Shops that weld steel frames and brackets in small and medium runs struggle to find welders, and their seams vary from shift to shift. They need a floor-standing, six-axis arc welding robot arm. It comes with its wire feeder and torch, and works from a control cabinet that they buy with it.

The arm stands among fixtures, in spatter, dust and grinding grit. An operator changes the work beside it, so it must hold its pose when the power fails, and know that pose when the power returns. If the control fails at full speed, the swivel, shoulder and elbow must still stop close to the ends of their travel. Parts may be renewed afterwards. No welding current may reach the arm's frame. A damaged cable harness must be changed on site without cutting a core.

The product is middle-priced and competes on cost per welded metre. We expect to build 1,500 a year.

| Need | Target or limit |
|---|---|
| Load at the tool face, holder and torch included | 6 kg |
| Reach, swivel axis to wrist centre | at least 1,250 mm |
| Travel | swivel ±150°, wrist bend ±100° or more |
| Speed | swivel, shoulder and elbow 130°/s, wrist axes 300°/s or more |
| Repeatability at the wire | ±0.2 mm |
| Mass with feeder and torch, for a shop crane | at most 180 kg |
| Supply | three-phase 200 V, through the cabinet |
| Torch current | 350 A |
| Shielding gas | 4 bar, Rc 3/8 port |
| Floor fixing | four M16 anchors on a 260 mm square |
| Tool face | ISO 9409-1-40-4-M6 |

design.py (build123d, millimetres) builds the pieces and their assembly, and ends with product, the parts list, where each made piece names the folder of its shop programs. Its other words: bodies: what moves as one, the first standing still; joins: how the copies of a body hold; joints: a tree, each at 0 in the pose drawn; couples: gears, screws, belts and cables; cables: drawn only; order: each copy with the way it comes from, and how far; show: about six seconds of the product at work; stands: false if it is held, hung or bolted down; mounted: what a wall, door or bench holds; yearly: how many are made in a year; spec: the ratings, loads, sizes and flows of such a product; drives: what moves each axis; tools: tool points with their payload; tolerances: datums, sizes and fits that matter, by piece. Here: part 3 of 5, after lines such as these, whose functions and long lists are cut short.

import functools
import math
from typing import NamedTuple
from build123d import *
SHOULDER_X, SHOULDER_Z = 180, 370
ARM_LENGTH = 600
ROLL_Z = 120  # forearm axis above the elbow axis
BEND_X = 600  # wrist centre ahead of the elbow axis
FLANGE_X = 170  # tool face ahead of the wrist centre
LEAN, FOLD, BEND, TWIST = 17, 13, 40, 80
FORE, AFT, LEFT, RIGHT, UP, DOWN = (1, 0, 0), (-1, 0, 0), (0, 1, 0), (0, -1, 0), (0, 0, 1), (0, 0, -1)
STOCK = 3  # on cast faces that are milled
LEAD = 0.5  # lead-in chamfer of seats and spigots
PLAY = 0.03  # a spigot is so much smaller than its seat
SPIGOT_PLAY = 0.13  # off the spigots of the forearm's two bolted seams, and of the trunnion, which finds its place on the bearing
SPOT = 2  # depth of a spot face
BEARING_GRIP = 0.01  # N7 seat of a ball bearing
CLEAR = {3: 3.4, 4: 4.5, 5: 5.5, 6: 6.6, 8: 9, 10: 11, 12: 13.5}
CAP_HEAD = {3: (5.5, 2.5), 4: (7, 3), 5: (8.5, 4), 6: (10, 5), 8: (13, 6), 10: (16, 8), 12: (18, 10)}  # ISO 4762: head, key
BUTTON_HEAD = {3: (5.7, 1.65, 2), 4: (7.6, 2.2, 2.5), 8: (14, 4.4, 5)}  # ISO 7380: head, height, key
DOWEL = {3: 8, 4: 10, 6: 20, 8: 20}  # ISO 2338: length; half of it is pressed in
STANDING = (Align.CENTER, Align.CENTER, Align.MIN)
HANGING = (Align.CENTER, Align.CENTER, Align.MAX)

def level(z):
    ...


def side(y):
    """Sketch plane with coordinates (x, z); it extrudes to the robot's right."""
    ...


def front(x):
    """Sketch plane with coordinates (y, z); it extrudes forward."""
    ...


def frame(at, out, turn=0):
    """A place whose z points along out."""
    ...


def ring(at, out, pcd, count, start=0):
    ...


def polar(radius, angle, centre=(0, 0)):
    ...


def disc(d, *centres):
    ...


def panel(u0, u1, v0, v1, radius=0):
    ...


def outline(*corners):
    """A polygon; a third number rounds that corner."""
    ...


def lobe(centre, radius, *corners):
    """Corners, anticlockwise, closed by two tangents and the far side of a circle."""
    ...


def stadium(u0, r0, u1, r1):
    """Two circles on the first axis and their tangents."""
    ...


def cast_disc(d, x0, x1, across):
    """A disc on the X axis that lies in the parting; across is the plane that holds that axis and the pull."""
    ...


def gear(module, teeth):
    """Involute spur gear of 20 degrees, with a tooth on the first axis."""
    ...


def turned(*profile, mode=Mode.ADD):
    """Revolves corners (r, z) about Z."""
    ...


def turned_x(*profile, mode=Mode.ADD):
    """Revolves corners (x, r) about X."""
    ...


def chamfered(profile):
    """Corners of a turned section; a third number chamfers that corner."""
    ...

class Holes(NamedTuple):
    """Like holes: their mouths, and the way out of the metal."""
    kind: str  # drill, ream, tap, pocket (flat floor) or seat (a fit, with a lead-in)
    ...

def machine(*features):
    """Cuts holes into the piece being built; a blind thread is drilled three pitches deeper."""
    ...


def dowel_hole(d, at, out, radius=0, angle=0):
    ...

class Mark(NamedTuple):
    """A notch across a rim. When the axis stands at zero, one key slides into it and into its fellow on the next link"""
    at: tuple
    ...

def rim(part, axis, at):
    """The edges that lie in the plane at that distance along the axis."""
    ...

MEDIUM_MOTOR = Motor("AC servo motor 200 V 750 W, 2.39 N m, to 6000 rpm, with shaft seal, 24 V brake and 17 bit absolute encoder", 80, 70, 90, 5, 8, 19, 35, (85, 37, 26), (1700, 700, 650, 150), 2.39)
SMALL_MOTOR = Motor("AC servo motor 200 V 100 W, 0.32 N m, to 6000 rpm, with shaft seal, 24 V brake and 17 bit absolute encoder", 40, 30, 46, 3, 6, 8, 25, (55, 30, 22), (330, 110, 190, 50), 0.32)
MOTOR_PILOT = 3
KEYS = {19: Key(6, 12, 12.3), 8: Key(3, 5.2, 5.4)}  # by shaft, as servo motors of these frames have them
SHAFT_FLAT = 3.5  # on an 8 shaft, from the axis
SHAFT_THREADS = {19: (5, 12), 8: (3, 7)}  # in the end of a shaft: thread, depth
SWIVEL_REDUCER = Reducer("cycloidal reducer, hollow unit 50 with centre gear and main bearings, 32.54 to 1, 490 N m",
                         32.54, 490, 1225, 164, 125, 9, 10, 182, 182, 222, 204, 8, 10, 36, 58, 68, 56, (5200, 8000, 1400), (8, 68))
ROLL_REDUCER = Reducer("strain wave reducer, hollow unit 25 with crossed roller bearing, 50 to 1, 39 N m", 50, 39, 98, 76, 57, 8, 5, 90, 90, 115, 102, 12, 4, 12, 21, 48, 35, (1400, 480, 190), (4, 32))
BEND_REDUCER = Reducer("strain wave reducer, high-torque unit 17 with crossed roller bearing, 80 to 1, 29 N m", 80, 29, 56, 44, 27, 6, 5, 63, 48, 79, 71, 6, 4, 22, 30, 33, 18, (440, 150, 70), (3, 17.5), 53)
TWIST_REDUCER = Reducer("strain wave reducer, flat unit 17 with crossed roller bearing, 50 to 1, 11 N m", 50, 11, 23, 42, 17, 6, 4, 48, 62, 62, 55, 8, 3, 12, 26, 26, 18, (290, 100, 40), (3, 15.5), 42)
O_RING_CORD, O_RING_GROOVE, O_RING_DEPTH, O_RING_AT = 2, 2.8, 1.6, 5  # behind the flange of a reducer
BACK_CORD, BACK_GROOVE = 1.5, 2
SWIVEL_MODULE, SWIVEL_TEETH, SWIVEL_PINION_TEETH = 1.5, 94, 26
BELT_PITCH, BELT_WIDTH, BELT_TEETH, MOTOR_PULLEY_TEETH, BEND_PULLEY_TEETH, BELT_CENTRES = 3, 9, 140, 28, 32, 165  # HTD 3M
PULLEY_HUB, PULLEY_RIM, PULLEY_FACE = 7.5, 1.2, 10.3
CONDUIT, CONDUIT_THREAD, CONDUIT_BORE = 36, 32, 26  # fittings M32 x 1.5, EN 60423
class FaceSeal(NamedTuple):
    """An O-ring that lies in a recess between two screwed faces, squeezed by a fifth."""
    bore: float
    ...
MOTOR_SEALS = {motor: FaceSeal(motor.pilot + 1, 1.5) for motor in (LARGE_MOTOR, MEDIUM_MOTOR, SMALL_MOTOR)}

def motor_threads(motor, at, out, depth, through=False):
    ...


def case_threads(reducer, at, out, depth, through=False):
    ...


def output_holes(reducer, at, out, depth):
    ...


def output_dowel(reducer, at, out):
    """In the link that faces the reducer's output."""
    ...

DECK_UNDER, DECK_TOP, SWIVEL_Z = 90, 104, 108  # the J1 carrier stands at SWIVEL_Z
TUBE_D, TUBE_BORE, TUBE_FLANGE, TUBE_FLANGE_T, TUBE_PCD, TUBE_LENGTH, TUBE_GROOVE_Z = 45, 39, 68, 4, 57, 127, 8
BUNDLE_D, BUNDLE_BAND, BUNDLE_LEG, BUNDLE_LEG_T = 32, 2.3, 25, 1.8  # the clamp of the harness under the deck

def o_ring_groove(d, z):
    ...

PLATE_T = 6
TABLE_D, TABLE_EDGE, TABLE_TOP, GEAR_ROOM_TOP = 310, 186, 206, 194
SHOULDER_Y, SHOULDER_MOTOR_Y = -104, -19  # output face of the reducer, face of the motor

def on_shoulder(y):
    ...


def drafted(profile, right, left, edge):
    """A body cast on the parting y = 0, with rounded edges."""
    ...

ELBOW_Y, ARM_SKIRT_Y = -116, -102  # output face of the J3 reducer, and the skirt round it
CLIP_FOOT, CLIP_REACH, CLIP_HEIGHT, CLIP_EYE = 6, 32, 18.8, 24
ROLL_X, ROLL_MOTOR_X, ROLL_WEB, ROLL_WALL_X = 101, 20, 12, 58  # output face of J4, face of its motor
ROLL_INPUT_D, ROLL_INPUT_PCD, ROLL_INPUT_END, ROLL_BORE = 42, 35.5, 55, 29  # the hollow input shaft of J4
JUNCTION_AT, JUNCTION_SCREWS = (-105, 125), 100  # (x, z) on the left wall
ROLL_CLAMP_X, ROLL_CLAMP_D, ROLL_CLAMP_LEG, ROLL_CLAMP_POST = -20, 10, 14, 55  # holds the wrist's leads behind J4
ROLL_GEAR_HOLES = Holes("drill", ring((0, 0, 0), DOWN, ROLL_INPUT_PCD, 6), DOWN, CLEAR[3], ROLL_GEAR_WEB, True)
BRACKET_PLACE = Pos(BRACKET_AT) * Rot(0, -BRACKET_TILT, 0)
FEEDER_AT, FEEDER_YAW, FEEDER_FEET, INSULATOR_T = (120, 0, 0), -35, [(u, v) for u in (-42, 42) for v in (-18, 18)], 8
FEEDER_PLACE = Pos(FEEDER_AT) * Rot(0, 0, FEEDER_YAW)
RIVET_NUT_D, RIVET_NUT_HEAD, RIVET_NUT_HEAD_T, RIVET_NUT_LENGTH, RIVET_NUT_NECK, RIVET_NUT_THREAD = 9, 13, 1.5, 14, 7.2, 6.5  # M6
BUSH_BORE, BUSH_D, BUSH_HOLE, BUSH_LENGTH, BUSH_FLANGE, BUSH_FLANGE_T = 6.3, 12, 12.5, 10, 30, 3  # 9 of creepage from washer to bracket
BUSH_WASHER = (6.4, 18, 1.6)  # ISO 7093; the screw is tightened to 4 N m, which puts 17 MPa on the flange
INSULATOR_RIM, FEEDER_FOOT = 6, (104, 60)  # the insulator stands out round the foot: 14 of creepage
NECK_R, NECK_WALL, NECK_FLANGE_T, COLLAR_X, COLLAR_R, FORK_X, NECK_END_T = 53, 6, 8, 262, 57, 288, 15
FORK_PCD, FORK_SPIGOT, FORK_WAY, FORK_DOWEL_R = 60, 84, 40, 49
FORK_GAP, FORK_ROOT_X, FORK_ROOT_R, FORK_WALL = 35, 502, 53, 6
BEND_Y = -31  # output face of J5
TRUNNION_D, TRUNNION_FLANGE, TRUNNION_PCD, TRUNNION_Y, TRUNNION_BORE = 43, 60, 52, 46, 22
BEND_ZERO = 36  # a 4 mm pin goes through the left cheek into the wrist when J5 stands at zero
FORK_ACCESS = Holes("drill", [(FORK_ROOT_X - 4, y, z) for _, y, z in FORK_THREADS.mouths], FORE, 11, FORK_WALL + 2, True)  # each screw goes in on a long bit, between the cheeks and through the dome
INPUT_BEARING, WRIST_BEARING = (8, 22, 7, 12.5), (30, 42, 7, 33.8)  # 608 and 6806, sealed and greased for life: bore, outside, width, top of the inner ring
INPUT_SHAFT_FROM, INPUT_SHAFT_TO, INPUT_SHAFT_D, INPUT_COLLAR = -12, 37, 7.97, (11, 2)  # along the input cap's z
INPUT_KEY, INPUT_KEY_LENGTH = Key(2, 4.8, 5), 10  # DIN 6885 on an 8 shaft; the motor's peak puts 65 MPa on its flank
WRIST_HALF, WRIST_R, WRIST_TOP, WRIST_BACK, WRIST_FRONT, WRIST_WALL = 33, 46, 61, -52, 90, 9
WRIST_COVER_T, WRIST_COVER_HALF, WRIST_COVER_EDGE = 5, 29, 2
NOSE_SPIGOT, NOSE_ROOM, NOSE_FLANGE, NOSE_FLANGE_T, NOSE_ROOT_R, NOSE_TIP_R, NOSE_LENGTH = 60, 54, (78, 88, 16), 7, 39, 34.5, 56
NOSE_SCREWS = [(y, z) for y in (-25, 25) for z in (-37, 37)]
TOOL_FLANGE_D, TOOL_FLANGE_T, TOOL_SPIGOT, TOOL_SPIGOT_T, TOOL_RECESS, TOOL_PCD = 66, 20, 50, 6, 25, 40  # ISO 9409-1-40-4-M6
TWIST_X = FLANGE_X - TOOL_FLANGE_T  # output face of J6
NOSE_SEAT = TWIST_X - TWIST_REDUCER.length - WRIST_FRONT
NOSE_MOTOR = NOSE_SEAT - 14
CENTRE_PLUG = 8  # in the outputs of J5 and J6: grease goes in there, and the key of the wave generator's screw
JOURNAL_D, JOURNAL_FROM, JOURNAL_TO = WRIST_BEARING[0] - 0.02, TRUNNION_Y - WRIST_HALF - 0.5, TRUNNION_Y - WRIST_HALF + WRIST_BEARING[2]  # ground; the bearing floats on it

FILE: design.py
TRUNNION_SECTION = chamfered([
    (TRUNNION_BORE / 2, -4, 1.5), (TRUNNION_FLANGE / 2, -4, LEAD), (TRUNNION_FLANGE / 2, 0), ((TRUNNION_D - SPIGOT_PLAY) / 2, 0), ((TRUNNION_D - SPIGOT_PLAY) / 2, TRUNNION_Y - FORK_GAP, LEAD),
    (WRIST_BEARING[0] / 2 + 1.5, TRUNNION_Y - FORK_GAP), (WRIST_BEARING[0] / 2 + 1.5, JOURNAL_FROM), (JOURNAL_D / 2, JOURNAL_FROM),
    (JOURNAL_D / 2, JOURNAL_TO, LEAD), (TRUNNION_BORE / 2, JOURNAL_TO, 1)])
TRUNNION_HOLES = Holes("drill", ring((0, 0, -4), DOWN, TRUNNION_PCD, 4, 45), DOWN, CLEAR[4], 4, True)


def make_trunnion():
    """Hollow pin in the left cheek: it carries the wrist's second bearing and the J6 leads"""
    with BuildPart() as trunnion:
        turned(*TRUNNION_SECTION)
        machine(TRUNNION_HOLES)
    return trunnion.part

WRIST_INSIDE = WRIST_HALF - WRIST_WALL
BEND_OUTPUT_HOLES = output_holes(BEND_REDUCER, (0, BEND_Y, 0), RIGHT, -BEND_Y - WRIST_INSIDE - SPOT)
BEND_DOWEL = output_dowel(BEND_REDUCER, (0, BEND_Y, 0), RIGHT)._replace(through=True)
NOSE_THREADS = Holes("tap", [(WRIST_FRONT, y, z) for y, z in NOSE_SCREWS], FORE, 4, 11)
WRIST_COVER_THREADS = Holes("tap", [(x, y, WRIST_TOP) for x in (WRIST_BACK + 10, WRIST_FRONT - 8) for y in (-20, 20)], UP, 3, 9)
WRIST_HOLES = (
    Holes("seat", [(0, -WRIST_HALF, 0)], RIGHT, BEND_REDUCER.output, WRIST_HALF + BEND_Y), BEND_OUTPUT_HOLES, BEND_DOWEL,
    Holes("drill", [(0, BEND_Y, 0)], RIGHT, CLEAR[CENTRE_PLUG], BEND_OUTPUT_HOLES.depth, True), Holes("ream", [(0, WRIST_HALF, BEND_ZERO)], LEFT, 4, 5),
    Holes("pocket", [(0, WRIST_HALF, 0)], LEFT, WRIST_BEARING[1] - 3, WRIST_HALF + WRIST_INSIDE + SPOT),
    Holes("seat", [(0, WRIST_HALF, 0)], LEFT, WRIST_BEARING[1] - BEARING_GRIP, WRIST_BEARING[2]),
    Holes("seat", [(WRIST_FRONT, 0, 0)], FORE, NOSE_SPIGOT, 4), NOSE_THREADS, WRIST_COVER_THREADS,
)


def wrist_blank():
    ahead, top = WRIST_FRONT + STOCK, WRIST_TOP + STOCK
    return drafted(lobe((0, 0), WRIST_R, (ahead, -WRIST_R), (ahead, top), (WRIST_BACK, top)), -WRIST_HALF, WRIST_HALF, 5)


def wrist_room():
    """Room of the J6 motor, open to the cover and to the nose"""
    with BuildPart() as room:
        extrude(level(WRIST_TOP + 2 * STOCK) * panel(14 - WRIST_R, WRIST_FRONT - 16, -WRIST_INSIDE, WRIST_INSIDE, 6), -2 * WRIST_TOP)
        extrude(side(0) * lobe((0, 0), WRIST_R - 8, (WRIST_FRONT, 8 - WRIST_R), (WRIST_FRONT, 2 * WRIST_TOP), (8 - WRIST_R, 2 * WRIST_TOP)), WRIST_HALF, both=True, mode=Mode.INTERSECT)
        extrude(front(WRIST_FRONT + 2 * STOCK) * panel(-22, 22, -22, 29, 8), -35)
    return room.part


def make_wrist_body():
    with BuildPart() as body:
        add(wrist_blank())
        add(wrist_room(), mode=Mode.SUBTRACT)
        split(bisect_by=front(WRIST_FRONT), keep=Keep.BOTTOM)
        split(bisect_by=level(WRIST_TOP), keep=Keep.BOTTOM)
        machine(*WRIST_HOLES)
    return body.part


WRIST_COVER = (WRIST_BACK + 2, WRIST_FRONT + NOSE_FLANGE_T + 1, -WRIST_COVER_HALF, WRIST_COVER_HALF, 5)
WRIST_GROOVE_X, WRIST_GROOVE, WRIST_GROOVE_DEPTH = 88, 3, 1.5  # sets off the lip that lies over the nose's flange


def make_wrist_cover():
    with BuildPart() as cover:
        extrude(level(WRIST_TOP) * panel(*WRIST_COVER), WRIST_COVER_T)
        chamfer(rim(cover, Axis.Z, WRIST_TOP + WRIST_COVER_T), WRIST_COVER_EDGE)
        with Locations((WRIST_GROOVE_X, 0, WRIST_TOP + WRIST_COVER_T)):
            Box(WRIST_GROOVE, 2 * WRIST_HALF, WRIST_GROOVE_DEPTH, align=HANGING, mode=Mode.SUBTRACT)
        machine(WRIST_COVER_THREADS.clearance(WRIST_COVER_T))
    return cover.part


NOSE_RECESS = MOTOR_SEALS[SMALL_MOTOR].recess((0, 0, NOSE_MOTOR), DOWN)
NOSE_SECTION = chamfered([
    (SMALL_MOTOR.pilot / 2, NOSE_MOTOR + NOSE_RECESS.depth, LEAD), (NOSE_RECESS.d / 2, NOSE_MOTOR + NOSE_RECESS.depth), (NOSE_RECESS.d / 2, NOSE_MOTOR),
    (NOSE_ROOM / 2, NOSE_MOTOR), (NOSE_ROOM / 2, -3), ((NOSE_SPIGOT - PLAY) / 2, -3, LEAD), ((NOSE_SPIGOT - PLAY) / 2, 0),
    (53, 0), (53, NOSE_FLANGE_T), (NOSE_ROOT_R, NOSE_FLANGE_T), (NOSE_TIP_R, NOSE_LENGTH, LEAD),
    (TWIST_REDUCER.flange / 2, NOSE_LENGTH, LEAD), (TWIST_REDUCER.flange / 2, NOSE_SEAT), (SMALL_MOTOR.pilot / 2, NOSE_SEAT)])
TWIST_CASE_THREADS = case_threads(TWIST_REDUCER, (0, 0, NOSE_SEAT), UP, 7)
TWIST_MOTOR_THREADS = motor_threads(SMALL_MOTOR, (0, 0, NOSE_MOTOR), DOWN, 7)  # blind: the grease room lies behind
NOSE_MARK = Mark((TWIST_REDUCER.flange / 2 - 2, 0, NOSE_LENGTH), UP, FORE, 9)
NOSE_HOLES = Holes("drill", [(y, z, NOSE_FLANGE_T) for y, z in NOSE_SCREWS], UP, CLEAR[4], NOSE_FLANGE_T, True)


def nose_flange():
    return panel(-NOSE_FLANGE[0] / 2, NOSE_FLANGE[0] / 2, -NOSE_FLANGE[1] / 2, NOSE_FLANGE[1] / 2, NOSE_FLANGE[2])


def make_wrist_nose():
    with BuildPart() as nose:
        turned(*NOSE_SECTION)
        extrude(nose_flange(), NOSE_LENGTH, both=True, mode=Mode.INTERSECT)
        machine(TWIST_CASE_THREADS, TWIST_MOTOR_THREADS, NOSE_HOLES)
        NOSE_MARK.cut()
    return nose.part


TOOL_WEB = 9  # under the heads of the screws that hold the flange
TOOL_FLANGE_SECTION = chamfered([
    (0, 0), (TWIST_REDUCER.output / 2, 0), (TWIST_REDUCER.output / 2, -3, LEAD), (TOOL_FLANGE_D / 2, -3, LEAD), (TOOL_FLANGE_D / 2, TOOL_FLANGE_T - TOOL_SPIGOT_T, LEAD),
    ((TOOL_SPIGOT - 0.02) / 2, TOOL_FLANGE_T - TOOL_SPIGOT_T), ((TOOL_SPIGOT - 0.02) / 2, TOOL_FLANGE_T, LEAD), (TOOL_RECESS / 2, TOOL_FLANGE_T, 1), (TOOL_RECESS / 2, TOOL_WEB), (0, TOOL_WEB)])
TWIST_OUTPUT_HOLES = output_holes(TWIST_REDUCER, (0, 0, TOOL_WEB), UP, TOOL_WEB)
TOOL_THREADS = Holes("tap", ring((0, 0, TOOL_FLANGE_T), UP, TOOL_PCD, 4, 45), UP, 6, 13)
TOOL_PINS = Holes("ream", ring((0, 0, TOOL_FLANGE_T), UP, TOOL_PCD, 2), UP, 6, 10)
TOOL_CENTRE_HOLE = Holes("drill", [(0, 0, TOOL_WEB)], UP, CLEAR[CENTRE_PLUG], TOOL_WEB, True)
TWIST_DOWEL = output_dowel(TWIST_REDUCER, (0, 0, 0), DOWN)
TOOL_MARK = NOSE_MARK._replace(at=(*NOSE_MARK.at[:2], -3), out=DOWN)


def make_tool_flange():
    with BuildPart() as flange:
        turned(*TOOL_FLANGE_SECTION)
        machine(TWIST_OUTPUT_HOLES, TOOL_THREADS, TOOL_PINS, TOOL_CENTRE_HOLE, TWIST_DOWEL)
        TOOL_MARK.cut()
    return flange.part


# ---------------------------------------------------------------- torch holder: x from the tool face, z toward the torch
HOLDER_D, HOLDER_T, HOLDER_RECESS, HOLDER_HALF = 70, 14, 4, 12
SENSOR_X, SENSOR_Z, SENSOR_D, SENSOR_LENGTH, SENSOR_SCREWS, PAD_T = 74, 112, 54, 42, 38, 14
CLAMP_X = SENSOR_X + SENSOR_LENGTH
SENSOR_PILOT, SENSOR_PILOT_T = 20, 3  # with a dowel, on each face of the sensor
HOLDER_BOSS, HOLDER_BOSS_D, HOLDER_BOSS_HALF = (7, 47), 20, 22
TORCH_Z, TORCH_D, CLAMP_LENGTH, CLAMP_HALF, CLAMP_BACK, CLAMP_GAP, CLAMP_CAP_TOP = 164, 32, 40, 28, 84, 1, 188
HOLDER_SCREW_HOLES = Holes("drill", ring((HOLDER_T, 0, 0), FORE, TOOL_PCD, 4, 45), FORE, CLEAR[6], HOLDER_T, True)
SENSOR_HOLES = Holes("drill", ring((SENSOR_X, 0, SENSOR_Z), FORE, SENSOR_SCREWS, 2), FORE, CLEAR[6], PAD_T, True)
SENSOR_FACES = ((SENSOR_X, FORE), (CLAMP_X, AFT))
SENSOR_SEATS = [Holes("seat", [(x, 0, SENSOR_Z)], out, SENSOR_PILOT, SENSOR_PILOT_T + 1) for x, out in SENSOR_FACES]
SENSOR_DOWELS = [dowel_hole(4, (x, 0, SENSOR_Z - SENSOR_SCREWS / 2), out) for x, out in SENSOR_FACES]
HOLDER_BOSS_HOLE = Holes("drill", [(HOLDER_BOSS[0], -HOLDER_BOSS_HALF, HOLDER_BOSS[1])], RIGHT, 8, 2 * HOLDER_BOSS_HALF, True)
HOLDER_HOLES = (
    SENSOR_SEATS[0], SENSOR_DOWELS[0],
    Holes("seat", [(-HOLDER_RECESS, 0, 0)], AFT, TOOL_SPIGOT, HOLDER_RECESS), Holes("ream", [(0, TOOL_PCD / 2, 0)], AFT, 6, HOLDER_T - 2),
    Holes("pocket", SENSOR_HOLES.lifted(-PAD_T - 2), AFT, 12, 2), Holes("pocket", HOLDER_SCREW_HOLES.lifted(2), FORE, 12, 2), HOLDER_SCREW_HOLES, SENSOR_HOLES,
)


def torch_bracket_blank():
    """A disc on the tool flange, a cranked arm, and the pad of the shock sensor."""
    top = SENSOR_X - PAD_T
    with BuildPart() as blank:
        add(cast_disc(HOLDER_D, -HOLDER_RECESS - STOCK, HOLDER_T + 2, level(0)))
        add(Pos(0, 0, SENSOR_Z) * cast_disc(SENSOR_D + 2, top - 2, SENSOR_X + STOCK, level(0)))
        add(drafted(outline((-2, 28), (13, 28), (13, 44, 8), (top + 2, 70, 10), (SENSOR_X - 3, 90), (SENSOR_X - 3, SENSOR_Z), (top, SENSOR_Z), (top - 12, 90, 12), (-2, 62, 14)), -HOLDER_HALF, HOLDER_HALF, 3))
        add(drafted(disc(HOLDER_BOSS_D, HOLDER_BOSS), -HOLDER_BOSS_HALF, HOLDER_BOSS_HALF, 2))
    return blank.part


def make_torch_bracket():
    with BuildPart() as bracket:
        add(torch_bracket_blank())
        extrude(front(-HOLDER_RECESS) * disc(4 * SENSOR_Z), SENSOR_X + HOLDER_RECESS, mode=Mode.INTERSECT)
        machine(*HOLDER_HOLES, HOLDER_BOSS_HOLE)
    return bracket.part


CLAMP_THREADS = Holes("tap", [(CLAMP_X + CLAMP_LENGTH / 2 + x, y, TORCH_Z - CLAMP_GAP) for x in (-11, 11) for y in (-22, 22)], UP, 5, 12)
CLAMP_SCREW_HOLES = Holes("drill", ring((CLAMP_X + CLAMP_LENGTH, 0, SENSOR_Z), FORE, SENSOR_SCREWS, 2), FORE, CLEAR[6], CLAMP_LENGTH, True)
CLAMP_CAP_HOLES = CLAMP_THREADS.clearance(CLAMP_CAP_TOP - TORCH_Z + CLAMP_GAP)
TORCH_DOWEL = dowel_hole(4, (CLAMP_X + CLAMP_LENGTH / 2, 0, TORCH_Z - TORCH_D / 2), UP)  # a refitted torch finds its tool point on it


def clamp_section(split_z, back_z, corner):
    with BuildSketch() as sketch:
        add(outline((-CLAMP_HALF, split_z), (CLAMP_HALF, split_z), (CLAMP_HALF, back_z, corner), (-CLAMP_HALF, back_z, corner)))
        add(disc(TORCH_D, (0, TORCH_Z)), mode=Mode.SUBTRACT)
    return front(CLAMP_X) * sketch.sketch


def make_torch_clamp():
    with BuildPart() as clamp:
        extrude(clamp_section(TORCH_Z - CLAMP_GAP, CLAMP_BACK, 20), CLAMP_LENGTH)
        machine(CLAMP_THREADS, CLAMP_SCREW_HOLES, SENSOR_SEATS[1], SENSOR_DOWELS[1], TORCH_DOWEL)
    return clamp.part


def make_clamp_cap():
    with BuildPart() as cap:
        extrude(clamp_section(TORCH_Z + CLAMP_GAP, CLAMP_CAP_TOP, 1), CLAMP_LENGTH)
        machine(CLAMP_CAP_HOLES)
    return cap.part


# ---------------------------------------------------------------- the links' frames, as drawn
GROUND = Rot(0, 0, -90)
ARM = GROUND * Pos(SHOULDER_X, 0, SHOULDER_Z) * Rot(0, LEAN, 0)
ELBOW = ARM * Pos(0, 0, ARM_LENGTH) * Rot(0, FOLD, 0)
FOREARM = ELBOW * Pos(0, 0, ROLL_Z)
WRIST = FOREARM * Pos(BEND_X, 0, 0) * Rot(0, BEND, 0)
TOOL = WRIST * Pos(FLANGE_X, 0, 0) * Rot(TWIST, 0, 0)
FEEDER = ELBOW * BRACKET_PLACE * FEEDER_PLACE * Pos(0, 0, INSULATOR_T)


# ---------------------------------------------------------------- bought: motors, with the flange on z = 0 and the shaft up
PLUG_LENGTH = 12


def motor_section(motor):
    """A square with a flute at each corner for the key."""
    with BuildSketch() as sketch:
        Rectangle(motor.square, motor.square)
        with PolarLocations(motor.pcd / 2 + motor.square / 4, 4, 45):
            SlotCenterToCenter(motor.square / 2, CAP_HEAD[motor.screw][0] + 2, mode=Mode.SUBTRACT)
    return sketch.sketch


def plug_centre(motor, encoder):
    """Keyed plugs: one for phases and brake on the stator, one on the encoder."""
    depth = sum(motor.lengths[:2]) + PLUG_LENGTH if encoder else motor.lengths[0] - PLUG_LENGTH
    return Vector(motor.square / 8 * (1 if encoder else -1), motor.square * 9 / 16, -depth)


def motor_plug(motor, encoder):
    x, y, z = plug_centre(motor, encoder)
    extrude(level(z) * panel(x - motor.square / 10, x + motor.square / 10, y - motor.square / 12, y + motor.square / 16), PLUG_LENGTH / 2, both=True)


@functools.cache
def make_motor_stator(motor):
    with BuildPart() as stator:
        with BuildSketch():
            Rectangle(motor.square, motor.square)
            Circle(motor.pcd / 2 + 1.2 * motor.screw, mode=Mode.INTERSECT)
            with PolarLocations(motor.pcd / 2, 4, 45):
                Circle(CLEAR[motor.screw] / 2, mode=Mode.SUBTRACT)
        extrude(amount=-motor.flange)
        extrude(motor_section(motor), -motor.lengths[0])
        Cylinder((motor.pilot - PLAY) / 2, MOTOR_PILOT, align=STANDING)
        motor_plug(motor, False)
        extrude(level(-motor.flange) * disc(0.55 * motor.square + 1), motor.flange + 4 - motor.lengths[0], mode=Mode.SUBTRACT)
        Hole(motor.shaft / 2 + 0.05)
    return stator.part


@functools.cache
def make_motor_rotor(motor):
    with BuildPart() as rotor:
        extrude(level(motor.shaft_length) * disc(motor.shaft - 0.01), -motor.shaft_length - sum(motor.lengths[:2]) - 8)
        chamfer(rim(rotor, Axis.Z, motor.shaft_length), LEAD)
        extrude(level(-motor.flange - 0.1) * disc(0.55 * motor.square), motor.flange + 4.2 - motor.lengths[0])
        key = KEYS[motor.shaft]
        extrude(level(8) * panel(0, key.top, -key.width / 2, key.width / 2), motor.shaft_length - 10)
        d, depth = SHAFT_THREADS[motor.shaft]
        extrude(level(motor.shaft_length) * disc(d), -depth, mode=Mode.SUBTRACT)
    return rotor.part


@functools.cache
def make_motor_brake(motor):
    with BuildPart() as brake:
        extrude(level(-motor.lengths[0]) * motor_section(motor), -motor.lengths[1])
        Hole(motor.shaft / 2 + 0.05, sum(motor.lengths))
    return brake.part


@functools.cache
def make_motor_encoder(motor):
    seat = level(-sum(motor.lengths[:2]))
    with BuildPart() as encoder:
        extrude(seat * motor_section(motor), -motor.lengths[2])
        motor_plug(motor, True)
        extrude(seat * disc(motor.shaft + 1), -9, mode=Mode.SUBTRACT)
    return encoder.part


# ---------------------------------------------------------------- bought: reducers, with the output face on z = 0 and the body below
CENTRE_GEAR_AT, CENTRE_GEAR_FACE = 71, 12
INPUT_GEAR_WEB, INPUT_GEAR_LENGTH, CUP_WALL = 12, 41, 0.6
WAVE_WEB = 2.5  # a screw draws it onto the end of the shaft
BEND_SHAFT_END, TWIST_SHAFT_END = BEND_REDUCER.flange_to + INPUT_SHAFT_FROM, TWIST_X - WRIST_FRONT - NOSE_MOTOR - SMALL_MOTOR.shaft_length


def cycloidal(reducer):
    return reducer.name.startswith("cycloidal")


def output_profile(reducer, gap):
    """The output with the race of its main bearing."""
    r, length = reducer.output / 2 + gap, reducer.length - 1 if cycloidal(reducer) else round(0.35 * reducer.length)
    start, end = reducer.proud + 0.2 * length - gap, 0.85 * length + gap
    return (0, 0), (r, 0), (r, -start), (r + 1.5, -start), (r + 1.5, -end), (r, -end), (r, -length - gap), (0, -length - gap)


def wave_cam(reducer):
    r, start, end = 0.3 * reducer.body, 0.6 * reducer.length, reducer.length - 4
    return (0, -start), (r, -start), (r, -end), (0, -end)


def flexspline(reducer, inside, outside, gap=0):
    """The thin cup that reaches from the output over the wave generator."""
    start, (r, end) = output_profile(reducer, 0)[-1][1] + 1, wave_cam(reducer)[2]
    return (max(r + inside, 0), start), (r + outside, start), (r + outside, end - gap), (max(r + inside, 0), end - gap)


@functools.cache
def make_reducer_case(reducer):
    with BuildPart() as case:
        for d, start, end in ((reducer.body, reducer.proud, reducer.flange_from), (reducer.flange, reducer.flange_from, reducer.flange_to), (reducer.back, reducer.flange_from, reducer.length)):
            extrude(level(-start) * disc(d - PLAY), start - end)
        chamfer(rim(case, Axis.Z, -reducer.proud) + rim(case, Axis.Z, -reducer.length), LEAD)
        turned(*output_profile(reducer, 0.1), mode=Mode.SUBTRACT)
        with PolarLocations(reducer.pcd / 2, reducer.count, 180 / reducer.count):
            Hole(CLEAR[reducer.screw] / 2, reducer.length)
        if cycloidal(reducer):
            Hole(reducer.output / 2 + 0.1, reducer.length)
        else:
            Hole(reducer.hub / 2 + 0.1, reducer.length)
            turned(*flexspline(reducer, -reducer.body, CUP_WALL + 0.2, 0.1), mode=Mode.SUBTRACT)
        if reducer.back_seal:
            r = (reducer.back_seal + BACK_CORD - BACK_GROOVE) / 2
            revolve(Plane.XZ * panel(r, r + BACK_GROOVE, -reducer.flange_to, FaceSeal(reducer.back_seal, BACK_CORD).depth - reducer.flange_to), Axis.Z, mode=Mode.SUBTRACT)
        else:
            o_ring_groove(reducer.back, -reducer.flange_to - O_RING_AT)
    return case.part


@functools.cache
def make_reducer_output(reducer):
    with BuildPart() as output:
        turned(*output_profile(reducer, -PLAY / 2))
        chamfer(rim(output, Axis.Z, 0), LEAD)
        if not cycloidal(reducer):
            turned(*flexspline(reducer, 0.1, CUP_WALL + 0.1))
        with PolarLocations(reducer.output_pcd / 2, reducer.output_count):
            Hole(reducer.output_screw / 2, 2 * reducer.output_screw)
        if reducer.hub < reducer.output_pcd - 2 * reducer.output_screw:
            Hole(reducer.hub / 2 + 0.1, reducer.length)
        else:
            Hole(CENTRE_PLUG / 2, reducer.length)
        d, radius = reducer.dowel
        with Locations(polar(radius, 180 / reducer.output_count)):
            Hole(d / 2, DOWEL[d] / 2 + 1)
    return output.part


def make_centre_gear():
    with BuildPart() as wheel:
        extrude(level(-CENTRE_GEAR_AT) * gear(SWIVEL_MODULE, SWIVEL_TEETH), -CENTRE_GEAR_FACE)
        extrude(level(-CENTRE_GEAR_AT) * disc(SWIVEL_REDUCER.hub), CENTRE_GEAR_AT - 1)
        extrude(level(-CENTRE_GEAR_AT) * disc(SWIVEL_REDUCER.hub + 10), CENTRE_GEAR_AT - SWIVEL_REDUCER.length + 0.9)
        extrude(level(-CENTRE_GEAR_AT) * disc(SWIVEL_REDUCER.hub), SWIVEL_Z + CENTRE_GEAR_AT - GEAR_ROOM_TOP + 0.3)
        Hole(TUBE_D / 2 + 2, 2 * CENTRE_GEAR_AT)
    return wheel.part


def make_input_gear(reducer):
    """Keyed on the motor shaft, whose end lies on z = 0."""
    with BuildPart() as wheel:
        extrude(level(INPUT_GEAR_WEB) * disc(reducer.hub), -INPUT_GEAR_LENGTH)
        extrude(disc(MEDIUM_MOTOR.shaft), -INPUT_GEAR_LENGTH, mode=Mode.SUBTRACT)
        extrude(KEYS[MEDIUM_MOTOR.shaft].keyway(), -INPUT_GEAR_LENGTH, mode=Mode.SUBTRACT)
        Hole(CLEAR[5] / 2)
    return wheel.part


def make_wave_generator(reducer, shaft_end, key=None):
    with BuildPart() as cam:
        turned(*wave_cam(reducer))
        extrude(level(2 - reducer.length) * disc(reducer.hub), reducer.length - 2 + output_profile(reducer, 0.3)[-1][1])
        with BuildSketch(level(-shaft_end)):
            Circle(SMALL_MOTOR.shaft / 2)
            if key:
                add(key.keyway())
            else:
                add(panel(SHAFT_FLAT + 0.01, 10, -5, 5), mode=Mode.SUBTRACT)
        extrude(amount=-reducer.length, mode=Mode.SUBTRACT)
        extrude(disc(CAP_HEAD[3][0] + 1), WAVE_WEB - shaft_end, mode=Mode.SUBTRACT)
        Hole(CLEAR[3] / 2, reducer.length)
    return cam.part


def make_hollow_input():
    with BuildPart() as shaft:
        turned(*wave_cam(ROLL_REDUCER))
        extrude(level(-ROLL_INPUT_END) * disc(ROLL_REDUCER.hub), ROLL_INPUT_END - 1)
        extrude(level(-ROLL_INPUT_END) * disc(ROLL_INPUT_D - PLAY), ROLL_INPUT_END - ROLL_REDUCER.length - 0.4)
        extrude(level(-ROLL_INPUT_END) * disc(3, *[mouth[:2] for mouth in ROLL_GEAR_HOLES.mouths]), 5, mode=Mode.SUBTRACT)
        Hole(ROLL_BORE / 2, ROLL_INPUT_END)
    return shaft.part


# ---------------------------------------------------------------- bought: standard parts
@functools.cache
def make_screw(standard, d, length):
    with BuildPart() as screw:
        Cylinder(d / 2, length, align=HANGING)
        chamfer(rim(screw, Axis.Z, -length), min(0.12 * d, 0.6))
        if standard == "ISO4762":
            head, key = CAP_HEAD[d]
            top = d
            turned(*chamfered([(0, 0), (head / 2, 0), (head / 2, top, d / 10), (0, top)]))
        elif standard == "ISO7380":
            head, top, key = BUTTON_HEAD[d]
            turned((0, 0), (head / 2, 0), (head / 2, 0.15 * top), (0.38 * head, top, top), (0, top))
        else:
            top, key = 0, d / 2
        with BuildSketch(level(top)):
            RegularPolygon(key / 2, 6, major_radius=False)
        extrude(amount=-0.55 * (top or d), mode=Mode.SUBTRACT)
    return screw.part


def make_dowel(d):
    with BuildPart() as pin:
        Cylinder(d / 2, DOWEL[d], align=STANDING)
        chamfer(pin.edges().filter_by(GeomType.CIRCLE), d / 10)
    return pin.part


def make_parallel_key():
    with BuildPart() as key:
        with BuildSketch():
            SlotOverall(INPUT_KEY_LENGTH, INPUT_KEY.width)
        extrude(amount=INPUT_KEY.width)
        chamfer(rim(key, Axis.Z, 0) + rim(key, Axis.Z, INPUT_KEY.width), 0.16)
    return key.part


def make_sleeve(bore, outside, length):
    with BuildPart() as sleeve:
        Cylinder(outside / 2, length, align=STANDING)
        Hole(bore / 2)
    return sleeve.part


def make_inner_ring(bearing):
    return make_sleeve(bearing[0], bearing[3], bearing[2])


def make_outer_ring(bearing):
    return make_sleeve(bearing[3] + 0.1, bearing[1], bearing[2])


def make_o_ring(bore, cord=O_RING_CORD):
    with BuildPart() as seal:
        Torus((bore + cord) / 2, cord / 2)
    return seal.part


def make_shaft_seal(shaft, d, width):
    """Its open side, up, faces the grease."""
    lip, outside = shaft / 2, d / 2
    case = outside - 0.3 * (outside - lip)
    with BuildPart() as seal:
        turned((lip + 1.5, 0), (outside - 0.7, 0), (outside, 0.7), (outside, width - 0.7), (outside - 0.7, width), (case, width), (case, 2),
               (lip + 2.5, 2), (lip + 2.5, width - 0.4), (lip + 1.5, width - 0.4), (lip, width - 2), (lip + 1.4, 2))
    return seal.part


END_BUSH_WALL, END_BUSH_LENGTH, END_BUSH_COLLAR = 1.2, 10, 3


def make_end_bush(d):
    """Keeps the leads off the edge of a tube's mouth."""
    r, bore = d / 2, d / 2 - END_BUSH_WALL
    with BuildPart() as bush:
        turned((r - 0.6, -END_BUSH_LENGTH), (r, -END_BUSH_LENGTH), (r, 0), (r + 1.5, 0), (r + 1.5, END_BUSH_COLLAR), (bore, END_BUSH_COLLAR, 2), (bore, 2 - END_BUSH_LENGTH))
    return bush.part


BUNG_LENGTH, BUNG_SQUEEZE = 10, 2
BUNG_X = FORK_X - 3 - BUNG_LENGTH


def make_lead_bung():
    """Split rubber plug: it grips the wrist's leads in the neck, so the twist of J4 ends there"""
    return make_sleeve(ROLL_CLAMP_D, FORK_WAY + BUNG_SQUEEZE, BUNG_LENGTH)


def make_fork_plug():
    """Keeps dust and spatter out of a driver's hole"""
    with BuildPart() as plug:
        Cylinder(FORK_ACCESS.d / 2 + 0.25, FORK_ACCESS.depth, align=HANGING)
        chamfer(plug.edges().filter_by(GeomType.CIRCLE), LEAD)
    return plug.part


def make_eye_bolt():
    with BuildPart() as bolt:  # DIN 580 M10
        turned((0, -17), (5, -17), (5, 0), (12.5, 0), (12.5, 3.5), (3, 8), (0, 8))
        with Locations((0, 0, 22.6)):
            Torus(17.5, 5, rotation=(90, 0, 0))
    return bolt.part


def hexagon(across, z, height):
    with BuildSketch(level(z), mode=Mode.PRIVATE) as sketch:
        RegularPolygon(across / 2, 6, major_radius=False)
    extrude(sketch.sketch, height)


HEXAGON_STANDOFF_MALE_M = 3  # both threads, major diameter
HEXAGON_STANDOFF_MALE_PITCH = 0.5  # thread pitch
HEXAGON_STANDOFF_MALE_L = 10  # length of the hexagon, the height that it gives
HEXAGON_STANDOFF_MALE_STUD = 6  # stud length
HEXAGON_STANDOFF_MALE_AF = 5.5  # width across flats
HEXAGON_STANDOFF_MALE_DEPTH = 6  # female thread depth


def make_hexagon_standoff_male_standoff():
    up, down = (Align.CENTER, Align.CENTER, Align.MIN), (Align.CENTER, Align.CENTER, Align.MAX)
    with BuildPart() as standoff:
        Cylinder(0.59 * HEXAGON_STANDOFF_MALE_AF, HEXAGON_STANDOFF_MALE_L, align=up)
        chamfer(standoff.edges().filter_by(GeomType.CIRCLE), 0.08 * HEXAGON_STANDOFF_MALE_AF)  # turned ends, which cut the hexagon's corners
        with BuildSketch():
            RegularPolygon(HEXAGON_STANDOFF_MALE_AF / 2, 6, major_radius=False, rotation=30)
        extrude(amount=HEXAGON_STANDOFF_MALE_L, mode=Mode.INTERSECT)
        with Locations((0, 0, HEXAGON_STANDOFF_MALE_L)):
            Cylinder(HEXAGON_STANDOFF_MALE_M / 2, HEXAGON_STANDOFF_MALE_DEPTH, align=down, mode=Mode.SUBTRACT)  # female thread, at its major diameter
        Cylinder(HEXAGON_STANDOFF_MALE_M / 2 - 0.65 * HEXAGON_STANDOFF_MALE_PITCH, 1.5 * HEXAGON_STANDOFF_MALE_PITCH, align=down)  # undercut
        with Locations((0, 0, -1.5 * HEXAGON_STANDOFF_MALE_PITCH)):
            Cylinder(HEXAGON_STANDOFF_MALE_M / 2, HEXAGON_STANDOFF_MALE_STUD - 1.5 * HEXAGON_STANDOFF_MALE_PITCH, align=down)  # stud
        chamfer(standoff.edges().group_by(Axis.Z)[0], 0.6 * HEXAGON_STANDOFF_MALE_PITCH)
    return standoff.part


def make_screw_cap():
    """Soft cap: it grips the head of an M6 screw and covers its washer"""
    grip, skirt, washer = CAP_HEAD[6][0] / 2 - 0.2, BUSH_WASHER[1] / 2 + 0.2, BUSH_WASHER[2] + 0.2
    with BuildPart() as cap:
        turned((skirt, 0), (skirt + 2, 0), (skirt + 2, washer + 2), (grip + 2, washer + 3), (grip + 2, washer + 8, 2), (0, washer + 8), (0, washer + 6), (grip, washer + 6), (grip, washer), (skirt, washer))
    return cap.part


def make_insulating_bush():
    with BuildPart() as bush:
        Cylinder(BUSH_FLANGE / 2, BUSH_FLANGE_T, align=STANDING)
        Cylinder(BUSH_D / 2, BUSH_LENGTH, align=HANGING)
        Hole(BUSH_BORE / 2)
    return bush.part


class Nipple(NamedTuple):
    """A fitting that screws into a wall: thread, hexagon and barrel."""
    thread: float
    pitch: float
    reach: float
    across: float
    barrel: float
    length: float
    bore: float


CONDUIT_FITTING = Nipple(CONDUIT_THREAD, 1.5, 8, 41, 40, 20, CONDUIT_BORE)
CABLE_GLAND = Nipple(20, 1.5, 6, 24, 22, 22, 8)
USER_CONNECTOR = Nipple(20, 1, 10, 24, 22, 16, 0)
GAS_UNION = Nipple(16, 1, 12, 22, 21, 18, 5)  # its outer port is Rc 3/8 and is drawn as a plain bore
KNEE_ANGLE, KNEE_FOOT, KNEE_RADIUS, KNEE_REACH, KNEE_TURNS = 45, 4, 21, 10, (270, 90)  # each leans along the arm, toward its hub
KNEE_MOUTH = Pos(KNEE_RADIUS, 0, KNEE_FOOT) * Rot(0, KNEE_ANGLE, 0) * Pos(-KNEE_RADIUS, 0, KNEE_REACH)


@functools.cache
def make_nipple(sizes):
    with BuildPart() as nipple:
        turned((0, -sizes.reach), (sizes.thread / 2, -sizes.reach), (sizes.thread / 2, 0), (sizes.barrel / 2, 0), (sizes.barrel / 2, sizes.length, 2), (0, sizes.length))
        hexagon(sizes.across, 0, 6)
        if sizes.bore:
            Hole(sizes.bore / 2)
        else:
            extrude(level(sizes.length) * disc(sizes.barrel - 6), -8, mode=Mode.SUBTRACT)
    return nipple.part


@functools.cache
def make_conduit_knee():
    """Swept conduit fitting; its mouth leans toward X."""
    wall = disc(CONDUIT_FITTING.barrel) - disc(CONDUIT_BORE)
    with BuildPart() as knee:
        hexagon(CONDUIT_FITTING.across, 0, KNEE_FOOT)
        Cylinder(CONDUIT_THREAD / 2, CONDUIT_FITTING.reach, align=HANGING)
        Hole(CONDUIT_BORE / 2)
        revolve(level(KNEE_FOOT) * wall, Axis((KNEE_RADIUS, 0, KNEE_FOOT), LEFT), KNEE_ANGLE)
        extrude(KNEE_MOUTH * (disc(CONDUIT_FITTING.barrel + 3) - disc(CONDUIT_BORE)), -KNEE_REACH)  # the ferrule's nut
    return knee.part


SOCKET_FLANGE, SOCKET_TAIL, SOCKET_LENGTH, SOCKET_MOUTH = 4, 12, 22, 12


def make_socket(sizes):
    with BuildPart() as socket:
        half, bore = sizes.flange / 2, sizes.barrel / 2 - 3
        extrude(panel(-half, half, -half, half, 4), SOCKET_FLANGE)
        extrude(disc(sizes.barrel), SOCKET_LENGTH)  # its coupling thread is drawn plain
        extrude(level(SOCKET_LENGTH) * disc(2 * bore), -SOCKET_MOUTH, mode=Mode.SUBTRACT)
        extrude(panel(-1, 1, bore - 1.5, bore + 1), SOCKET_LENGTH)  # key
        extrude(disc(sizes.tail), -PLATE_T - SOCKET_TAIL)
        with GridLocations(sizes.holes, sizes.holes, 2, 2):
            Hole(CLEAR[sizes.screw] / 2)
        for k, count in enumerate(sizes.contacts):
            with Locations((0, 0, SOCKET_LENGTH - SOCKET_MOUTH)), PolarLocations(k * bore / len(sizes.contacts), count):
                Hole(1, 6)
    return socket.part


LUG_T, LUG_LENGTH = 1, 14
EARTH_WASHER = (5.1, 9.2, 1.2)  # DIN 127 B, pressed flat: it keeps the lug on the plate as the copper settles


def make_earth_lug():
    with BuildPart() as lug:
        extrude(stadium(0, 5, LUG_LENGTH - 4, 2), LUG_T)
        extrude(front(LUG_LENGTH) * disc(5, (0, 2.6)), -7)
        Hole(CLEAR[5] / 2)
    return lug.part

def make_rivet_nut():
    with BuildPart() as nut:
        Cylinder(RIVET_NUT_HEAD / 2, RIVET_NUT_HEAD_T, align=STANDING)
        Cylinder(RIVET_NUT_D / 2, RIVET_NUT_LENGTH, align=HANGING)
        chamfer(nut.faces().sort_by(Axis.Z)[0].edges(), 0.4)
        Hole(3)
        extrude(level(RIVET_NUT_THREAD - RIVET_NUT_LENGTH) * disc(RIVET_NUT_NECK), RIVET_NUT_LENGTH, mode=Mode.SUBTRACT)
    return nut.part


def make_harness_clip():
    """Takes the pull of harness and gas hose where they leave the lower arm; it opens, and is shut round them"""
    with BuildPart() as clip:
        extrude(disc(10), CLIP_FOOT)
        extrude(level(CLIP_FOOT) * panel(-4, 4, 0, CLIP_REACH), -2)
        extrude(side(CLIP_REACH) * disc(CLIP_EYE + 3, (0, CLIP_HEIGHT)), 5, both=True)
        extrude(side(CLIP_REACH) * disc(CLIP_EYE, (0, CLIP_HEIGHT)), 5, both=True, mode=Mode.SUBTRACT)
        Hole(CLEAR[6] / 2)
    return clip.part


def make_cable_clamp(d, leg):
    with BuildPart() as clamp:  # band and rubber lining as one
        centre = (0, d / 2 + BUNDLE_BAND)
        extrude(side(0) * disc(d + 2 * BUNDLE_BAND, centre), 6, both=True)
        extrude(panel(-2, leg + 6, -6, 6), BUNDLE_LEG_T)
        extrude(side(0) * disc(d, centre), 6, both=True, mode=Mode.SUBTRACT)
        extrude(disc(5.3, (leg, 0)), BUNDLE_LEG_T, mode=Mode.SUBTRACT)
    return clamp.part


WRIST_LEAD_D = 4
LEAD_TIE_X, LEAD_TIE_WIDTH, LEAD_TIE_T, LEAD_TIE_HEAD = 40, 3.6, 1.2, (6.2, 6.4, 4.6)


def make_lead_tie():
    """Drawn round the brake of the J6 motor and both its leads, so that no twist or pull reaches their plugs"""
    half = SMALL_MOTOR.square / 2
    flat, top = 0.75 * half, half + WRIST_LEAD_D
    left = [(flat, -half), (half, -flat), (half, flat), (flat, half), (plug_centre(SMALL_MOTOR, True).X + WRIST_LEAD_D / 4, top)]
    with BuildPart() as tie:
        with BuildSketch(front(0)):
            bundle = add(outline(*left, *[(-y, z) for y, z in left[::-1]]))
            offset(amount=LEAD_TIE_T)
            add(bundle, mode=Mode.SUBTRACT)
        extrude(amount=LEAD_TIE_WIDTH / 2, both=True)
        with Locations((0, 0, top)):
            Box(*LEAD_TIE_HEAD, align=STANDING)
    return tie.part


POST_THREAD = 12


def make_clamp_post():
    with BuildPart() as post:
        hexagon(8, 0, ROLL_CLAMP_POST)
        for z, depth in ((0, POST_THREAD), (ROLL_CLAMP_POST, -POST_THREAD)):
            extrude(level(z) * disc(5), depth, mode=Mode.SUBTRACT)
    return post.part


JUNCTION_SIZE, JUNCTION_THREAD, JUNCTION_TOP = (130, 88, 12), 10, 30
# The thick lines end in several slim plugs, which are 17 across corners and latch and pass the conduit fittings one behind the other.
TAILS = {"power": ((-37, -23, -9), 27), "signal": ((-31, -17), -5), "user": ((-31, -17), -32)}  # places of the plugs
TAIL_D, TAIL_LENGTH = 4, 22
JUNCTION_PLUGS = {  # place and size; each has a key of its own
    **{f"{lead} {k}": (u, v, 10, 14) for lead, (row, v) in TAILS.items() for k, u in enumerate(row)},
    "feeder": (-53, 33, 14, 16), "sensor": (-53, -33, 10, 12),
    "roll encoder": (6, 28, 10, 12), "roll motor": (6, 5, 10, 14), "twist encoder": (30, 7, 10, 12), "twist motor": (30, -13, 10, 14),
    "bend encoder": (54, 7, 10, 12), "bend motor": (54, -13, 10, 14), "elbow motor": (10, -32, 14, 18), "elbow encoder": (42, -35, 10, 12),
}


def make_junction():
    """With each lead's plug latched in its socket."""
    with BuildPart() as block:
        Box(*JUNCTION_SIZE, align=STANDING)
        for u, v, wide, high in JUNCTION_PLUGS.values():
            with Locations((u, v)):
                Box(wide + 2, high + 2, JUNCTION_SIZE[2] + 6, align=STANDING)
                Box(wide, high, JUNCTION_TOP, align=STANDING)
            with Locations((u - wide / 2, v)):
                Box(5, 4, JUNCTION_TOP - 3, align=STANDING)
        extrude(disc(5, (-JUNCTION_SCREWS / 2, 0), (JUNCTION_SCREWS / 2, 0)), JUNCTION_THREAD, mode=Mode.SUBTRACT)
    return block.part


def pitch_radius(teeth):
    return teeth * BELT_PITCH / (2 * math.pi)


BELT_LAND, BELT_BACK, PULLEY_HUB_D = 0.38, 0.8, 22  # inside and outside the pitch line


def pulley_screw(hub):
    """The height of the set screws: in the hub, or between two teeth if there is none."""
    return hub / 2 or PULLEY_RIM + PULLEY_FACE / 2


def make_pulley(teeth, key, hub=0):
    tip = pitch_radius(teeth) - BELT_LAND
    with BuildPart() as pulley:
        Cylinder(PULLEY_HUB_D / 2, hub + PULLEY_RIM, align=STANDING)
        for z in (hub, hub + PULLEY_RIM + PULLEY_FACE):
            extrude(level(z) * disc(2 * tip + 4), PULLEY_RIM)
        with BuildSketch(level(hub + PULLEY_RIM)):
            Circle(tip)
            with PolarLocations(tip - 0.3, teeth):
                Circle(0.98, mode=Mode.SUBTRACT)
        extrude(amount=PULLEY_FACE)
        Hole(SMALL_MOTOR.shaft / 2)
        extrude(key.keyway(), hub + 2 * PULLEY_RIM + PULLEY_FACE, mode=Mode.SUBTRACT)
        for plane in (front(0), side(0)):
            extrude(plane * disc(4, (0, pulley_screw(hub))), PULLEY_HUB_D, mode=Mode.SUBTRACT)
    return pulley.part


def make_belt():
    small, large = pitch_radius(MOTOR_PULLEY_TEETH), pitch_radius(BEND_PULLEY_TEETH)
    with BuildPart() as belt:  # drawn without its teeth
        for grow, mode in ((BELT_BACK, Mode.ADD), (-BELT_LAND, Mode.SUBTRACT)):
            extrude(stadium(-BELT_CENTRES, small + grow, 0, large + grow), BELT_WIDTH / 2, both=True, mode=mode)
    return belt.part


# ---------------------------------------------------------------- bought: wire feeder (X along the wire), shock sensor, torch
FEED_Z, FEED_MOTOR_R, FEED_MOTOR_Y, FEED_GEAR_Y, FEEDER_FOOT_T = 106, 54, (-62, 16), 44, 10
WIRE_Y, WIRE_Z, OUTLET_X, FEED_HEAD = 63, 82, 66, 36
FEED_KNOB, FEED_CAP, GAS_VALVE = (14, 56, 140), (38, 69, 125), (54, 2, 60)
VALVE_INLET, FEED_WEB = (GAS_VALVE[0], -74, 30), 14
FEED_GUARD_X, FEED_GUARD = 34, ((20, 148), (36, 148), (36, 192, 8), (-41, 191), (-41, 202, 3), (-51, 202, 3), (-51, 190), (-67, 183, 3), (-67, 177), (20, 182, 6))
VALVE_THREADS = Holes("tap", [(24, FEED_MOTOR_Y[1], VALVE_INLET[2] + z) for z in (-6, 6)], LEFT, 4, 8)


def make_feeder_frame():
    """Tapped foot, gear case, and the guard bar over the motor."""
    with BuildPart() as body:
        with BuildSketch():
            RectangleRounded(*FEEDER_FOOT, 8)
        extrude(amount=FEEDER_FOOT_T)
        extrude(side(FEED_MOTOR_Y[1]) * outline((-30, 0), (30, 0), (36, FEED_Z), (-36, FEED_Z)), -FEED_WEB)
        extrude(side(FEED_GEAR_Y) * disc(2 * FEED_MOTOR_R + 8, (0, FEED_Z)), FEED_GEAR_Y - FEED_MOTOR_Y[1])
        extrude(side(FEED_GEAR_Y) * disc(14, *[polar(FEED_MOTOR_R + 3, angle, (0, FEED_Z)) for angle in (60, 120, 180)]), FEED_GEAR_Y - FEED_MOTOR_Y[1])
        extrude(front(FEED_GUARD_X) * outline(*FEED_GUARD), -6)
        extrude(disc(6, *FEEDER_FEET), FEEDER_FOOT_T, mode=Mode.SUBTRACT)
        machine(VALVE_THREADS.clearance(FEED_WEB))
    return body.part


def make_feeder_motor():
    length = FEED_MOTOR_Y[1] - FEED_MOTOR_Y[0]
    with BuildPart() as motor:
        turned((0, 0), (FEED_MOTOR_R, 0), (FEED_MOTOR_R, 8), (FEED_MOTOR_R - 3, 8), (FEED_MOTOR_R - 3, 50), (FEED_MOTOR_R, 50), (FEED_MOTOR_R, 56), (FEED_MOTOR_R - 3, 56),
               (FEED_MOTOR_R - 5, length - 6, 18), (18, length - 6), (16, length, 3), (0, length))
        with PolarLocations(FEED_MOTOR_R - 11, 4, 45):  # tie screws on their bosses
            Cylinder(5.5, length - 8, align=STANDING)
            Cylinder(3.5, length - 5, align=STANDING)
        with PolarLocations(24, 4):  # ribs of the end shield
            Box(16, 3, length - 3, align=STANDING)
    return motor.part


def make_feeder_head():
    """Roll block with drive roll, pressure roll, wire inlet, torch socket, power stud and the stem of the pressure screw."""
    with BuildPart() as head:
        extrude(side(FEED_GEAR_Y) * panel(-45, FEED_CAP[0], WIRE_Z - 30, FEED_KNOB[2] + 8, 8), -FEED_HEAD)
        extrude(side(FEED_GEAR_Y + FEED_HEAD) * disc(30, (0, WIRE_Z - 14), (0, WIRE_Z + 18)), -7)
        extrude(front(FEED_CAP[0]) * disc(36, (WIRE_Y + 3, WIRE_Z)), OUTLET_X - FEED_CAP[0])
        extrude(front(-45) * disc(14, (WIRE_Y, WIRE_Z), (WIRE_Y, WIRE_Z + 32)), -24)
        extrude(level(FEED_KNOB[2]) * disc(10, FEED_KNOB[:2]), 62)
        extrude(level(FEED_KNOB[2] + 50) * disc(18, FEED_KNOB[:2]), 12)
    return head.part


def make_feeder_knob():
    with BuildPart() as knob:
        turned((0, 0), (12, 0), (15, 66, 3), (0, 66))
        with Locations((0, 0, 20)), PolarLocations(16, 8):
            Cylinder(2.5, 50, align=STANDING, mode=Mode.SUBTRACT)
    return knob.part


def make_feeder_cap():
    with BuildPart() as cap:
        turned((0, 0), (15, 0), (15, 16), (24, 18), (23, 44, 12), (0, 44))
    return cap.part


def make_gas_valve():
    x, y, z = GAS_VALVE
    with BuildPart() as valve:
        extrude(side(FEED_MOTOR_Y[1]) * panel(19, x + 14, VALVE_INLET[2] - 12, VALVE_INLET[2] + 12, 2), 22)
        extrude(level(VALVE_INLET[2]) * panel(x - 4, x + 22, y - 14, y + 13, 3), z + 22 - VALVE_INLET[2])
        extrude(front(x - 4) * panel(y - 10, y + 9, z - 8, z + 18, 1), 26, mode=Mode.SUBTRACT)  # open yoke, round its coil
        extrude(level(z - 9) * disc(16, (x + 9, y - 0.5)), 28)
        for d, end in ((18, -34), (13, -58), (8, VALVE_INLET[1])):
            extrude(side(0) * disc(d, (x + 5, VALVE_INLET[2])), -end)
        machine(VALVE_THREADS)
    return valve.part


def make_shock_sensor():
    r = SENSOR_D / 2
    with BuildPart() as sensor:
        turned((0, 0), (r - 2, 0), (r - 2, 13), (r + 1, 16, 1.5), (r - 3, 19, 1), (r + 1, 22, 1.5), (r - 3, 25), (r, 27), (r, SENSOR_LENGTH), (0, SENSOR_LENGTH))
        for z, inward in ((0, 1), (SENSOR_LENGTH, -1)):
            extrude(level(z) * disc(SENSOR_PILOT - PLAY), -inward * SENSOR_PILOT_T)
            extrude(level(z) * disc(6, (-SENSOR_SCREWS / 2, 0), (SENSOR_SCREWS / 2, 0)), inward * 12, mode=Mode.SUBTRACT)
            extrude(level(z) * disc(SENSOR_DOWELS[0].d, (0, -SENSOR_SCREWS / 2)), inward * SENSOR_DOWELS[0].depth, mode=Mode.SUBTRACT)
    return sensor.part


HANDLE_FROM, HANDLE_TO, HANDLE_BANDS = 28, 196, (36, 60)
SWAN_D, SWAN_STRAIGHT, SWAN_RADIUS, SWAN_ANGLE, SWAN_END, NOZZLE_D, NOZZLE_LENGTH = 20, 14, 80, 50, 78, 25, 72
SWAN_CENTRE = (HANDLE_TO + SWAN_STRAIGHT, -SWAN_RADIUS)
SWAN_TIP = polar(SWAN_END, -SWAN_ANGLE, polar(SWAN_RADIUS, 90 - SWAN_ANGLE, SWAN_CENTRE))


def make_torch_handle():
    """Its waist lies in the clamp between two shoulders."""
    r, start, end = TORCH_D / 2, CLAMP_X - 0.2, CLAMP_X + CLAMP_LENGTH + 0.2
    with BuildPart() as handle:
        turned_x((HANDLE_FROM, 0), (HANDLE_FROM, r + 3), (start, r + 3), (start, r), (end, r), (end, r + 1), (HANDLE_TO - 10, r + 1), (HANDLE_TO, SWAN_D / 2 + 2), (HANDLE_TO, 0))
        machine(dowel_hole(TORCH_DOWEL.d, ((start + end) / 2, 0, -r), DOWN))
    return handle.part


def make_torch_neck():
    with BuildPart() as neck:
        with BuildLine(Plane.XZ):
            Line((HANDLE_TO, 0), (SWAN_CENTRE[0], 0))
            bend = CenterArc(SWAN_CENTRE, SWAN_RADIUS, 90, -SWAN_ANGLE)
            Line(bend @ 1, SWAN_TIP)
        with BuildSketch(front(HANDLE_TO)):
            Circle(SWAN_D / 2)
            Circle(3, mode=Mode.SUBTRACT)
        sweep()
        with BuildSketch(front(HANDLE_TO)):  # union nut
            RegularPolygon(SWAN_D / 2 + 3.5, 6, major_radius=False)
            Circle(3, mode=Mode.SUBTRACT)
        extrude(amount=SWAN_STRAIGHT - 2)
        with Locations(Pos(SWAN_TIP[0], 0, SWAN_TIP[1]) * Rot(0, SWAN_ANGLE - 90, 0)):  # the nozzle's insulator
            add(make_sleeve(SWAN_D - 2, NOZZLE_D + 2, 10))
    return neck.part


def make_gas_nozzle():
    r = NOZZLE_D / 2
    with BuildPart() as nozzle:
        turned_x((0, 6), (0, r), (NOZZLE_LENGTH - 22, r), (NOZZLE_LENGTH, r - 3), (NOZZLE_LENGTH, r - 4.5), (NOZZLE_LENGTH - 22, r - 2), (14, r - 2), (14, 6))
    return nozzle.part


def make_contact_tip():
    with BuildPart() as tip:
        turned_x((0, 0.7), (0, 6), (34, 6), (34, 4), (NOZZLE_LENGTH - 6, 4), (NOZZLE_LENGTH, 2), (NOZZLE_LENGTH, 0.7))
    return tip.part


# ---------------------------------------------------------------- where the drives and fittings sit
J1 = GROUND * frame((0, 0, SWIVEL_Z), DOWN)
J2 = GROUND * frame(on_shoulder(SHOULDER_Y), RIGHT)
J2_OUT = ARM * frame((0, SHOULDER_Y, 0), RIGHT)
J3 = ELBOW * frame((0, ELBOW_Y, 0), RIGHT)
J3_OUT = ARM * frame((0, ELBOW_Y, ARM_LENGTH), RIGHT)
J4 = FOREARM * frame((ROLL_X, 0, 0), FORE)
J5 = FOREARM * frame((BEND_X, BEND_Y, 0), LEFT)
J5_OUT = WRIST * frame((0, BEND_Y, 0), LEFT)
J6 = WRIST * frame((TWIST_X, 0, 0), FORE)
J6_OUT = TOOL * frame((-TOOL_FLANGE_T, 0, 0), FORE)
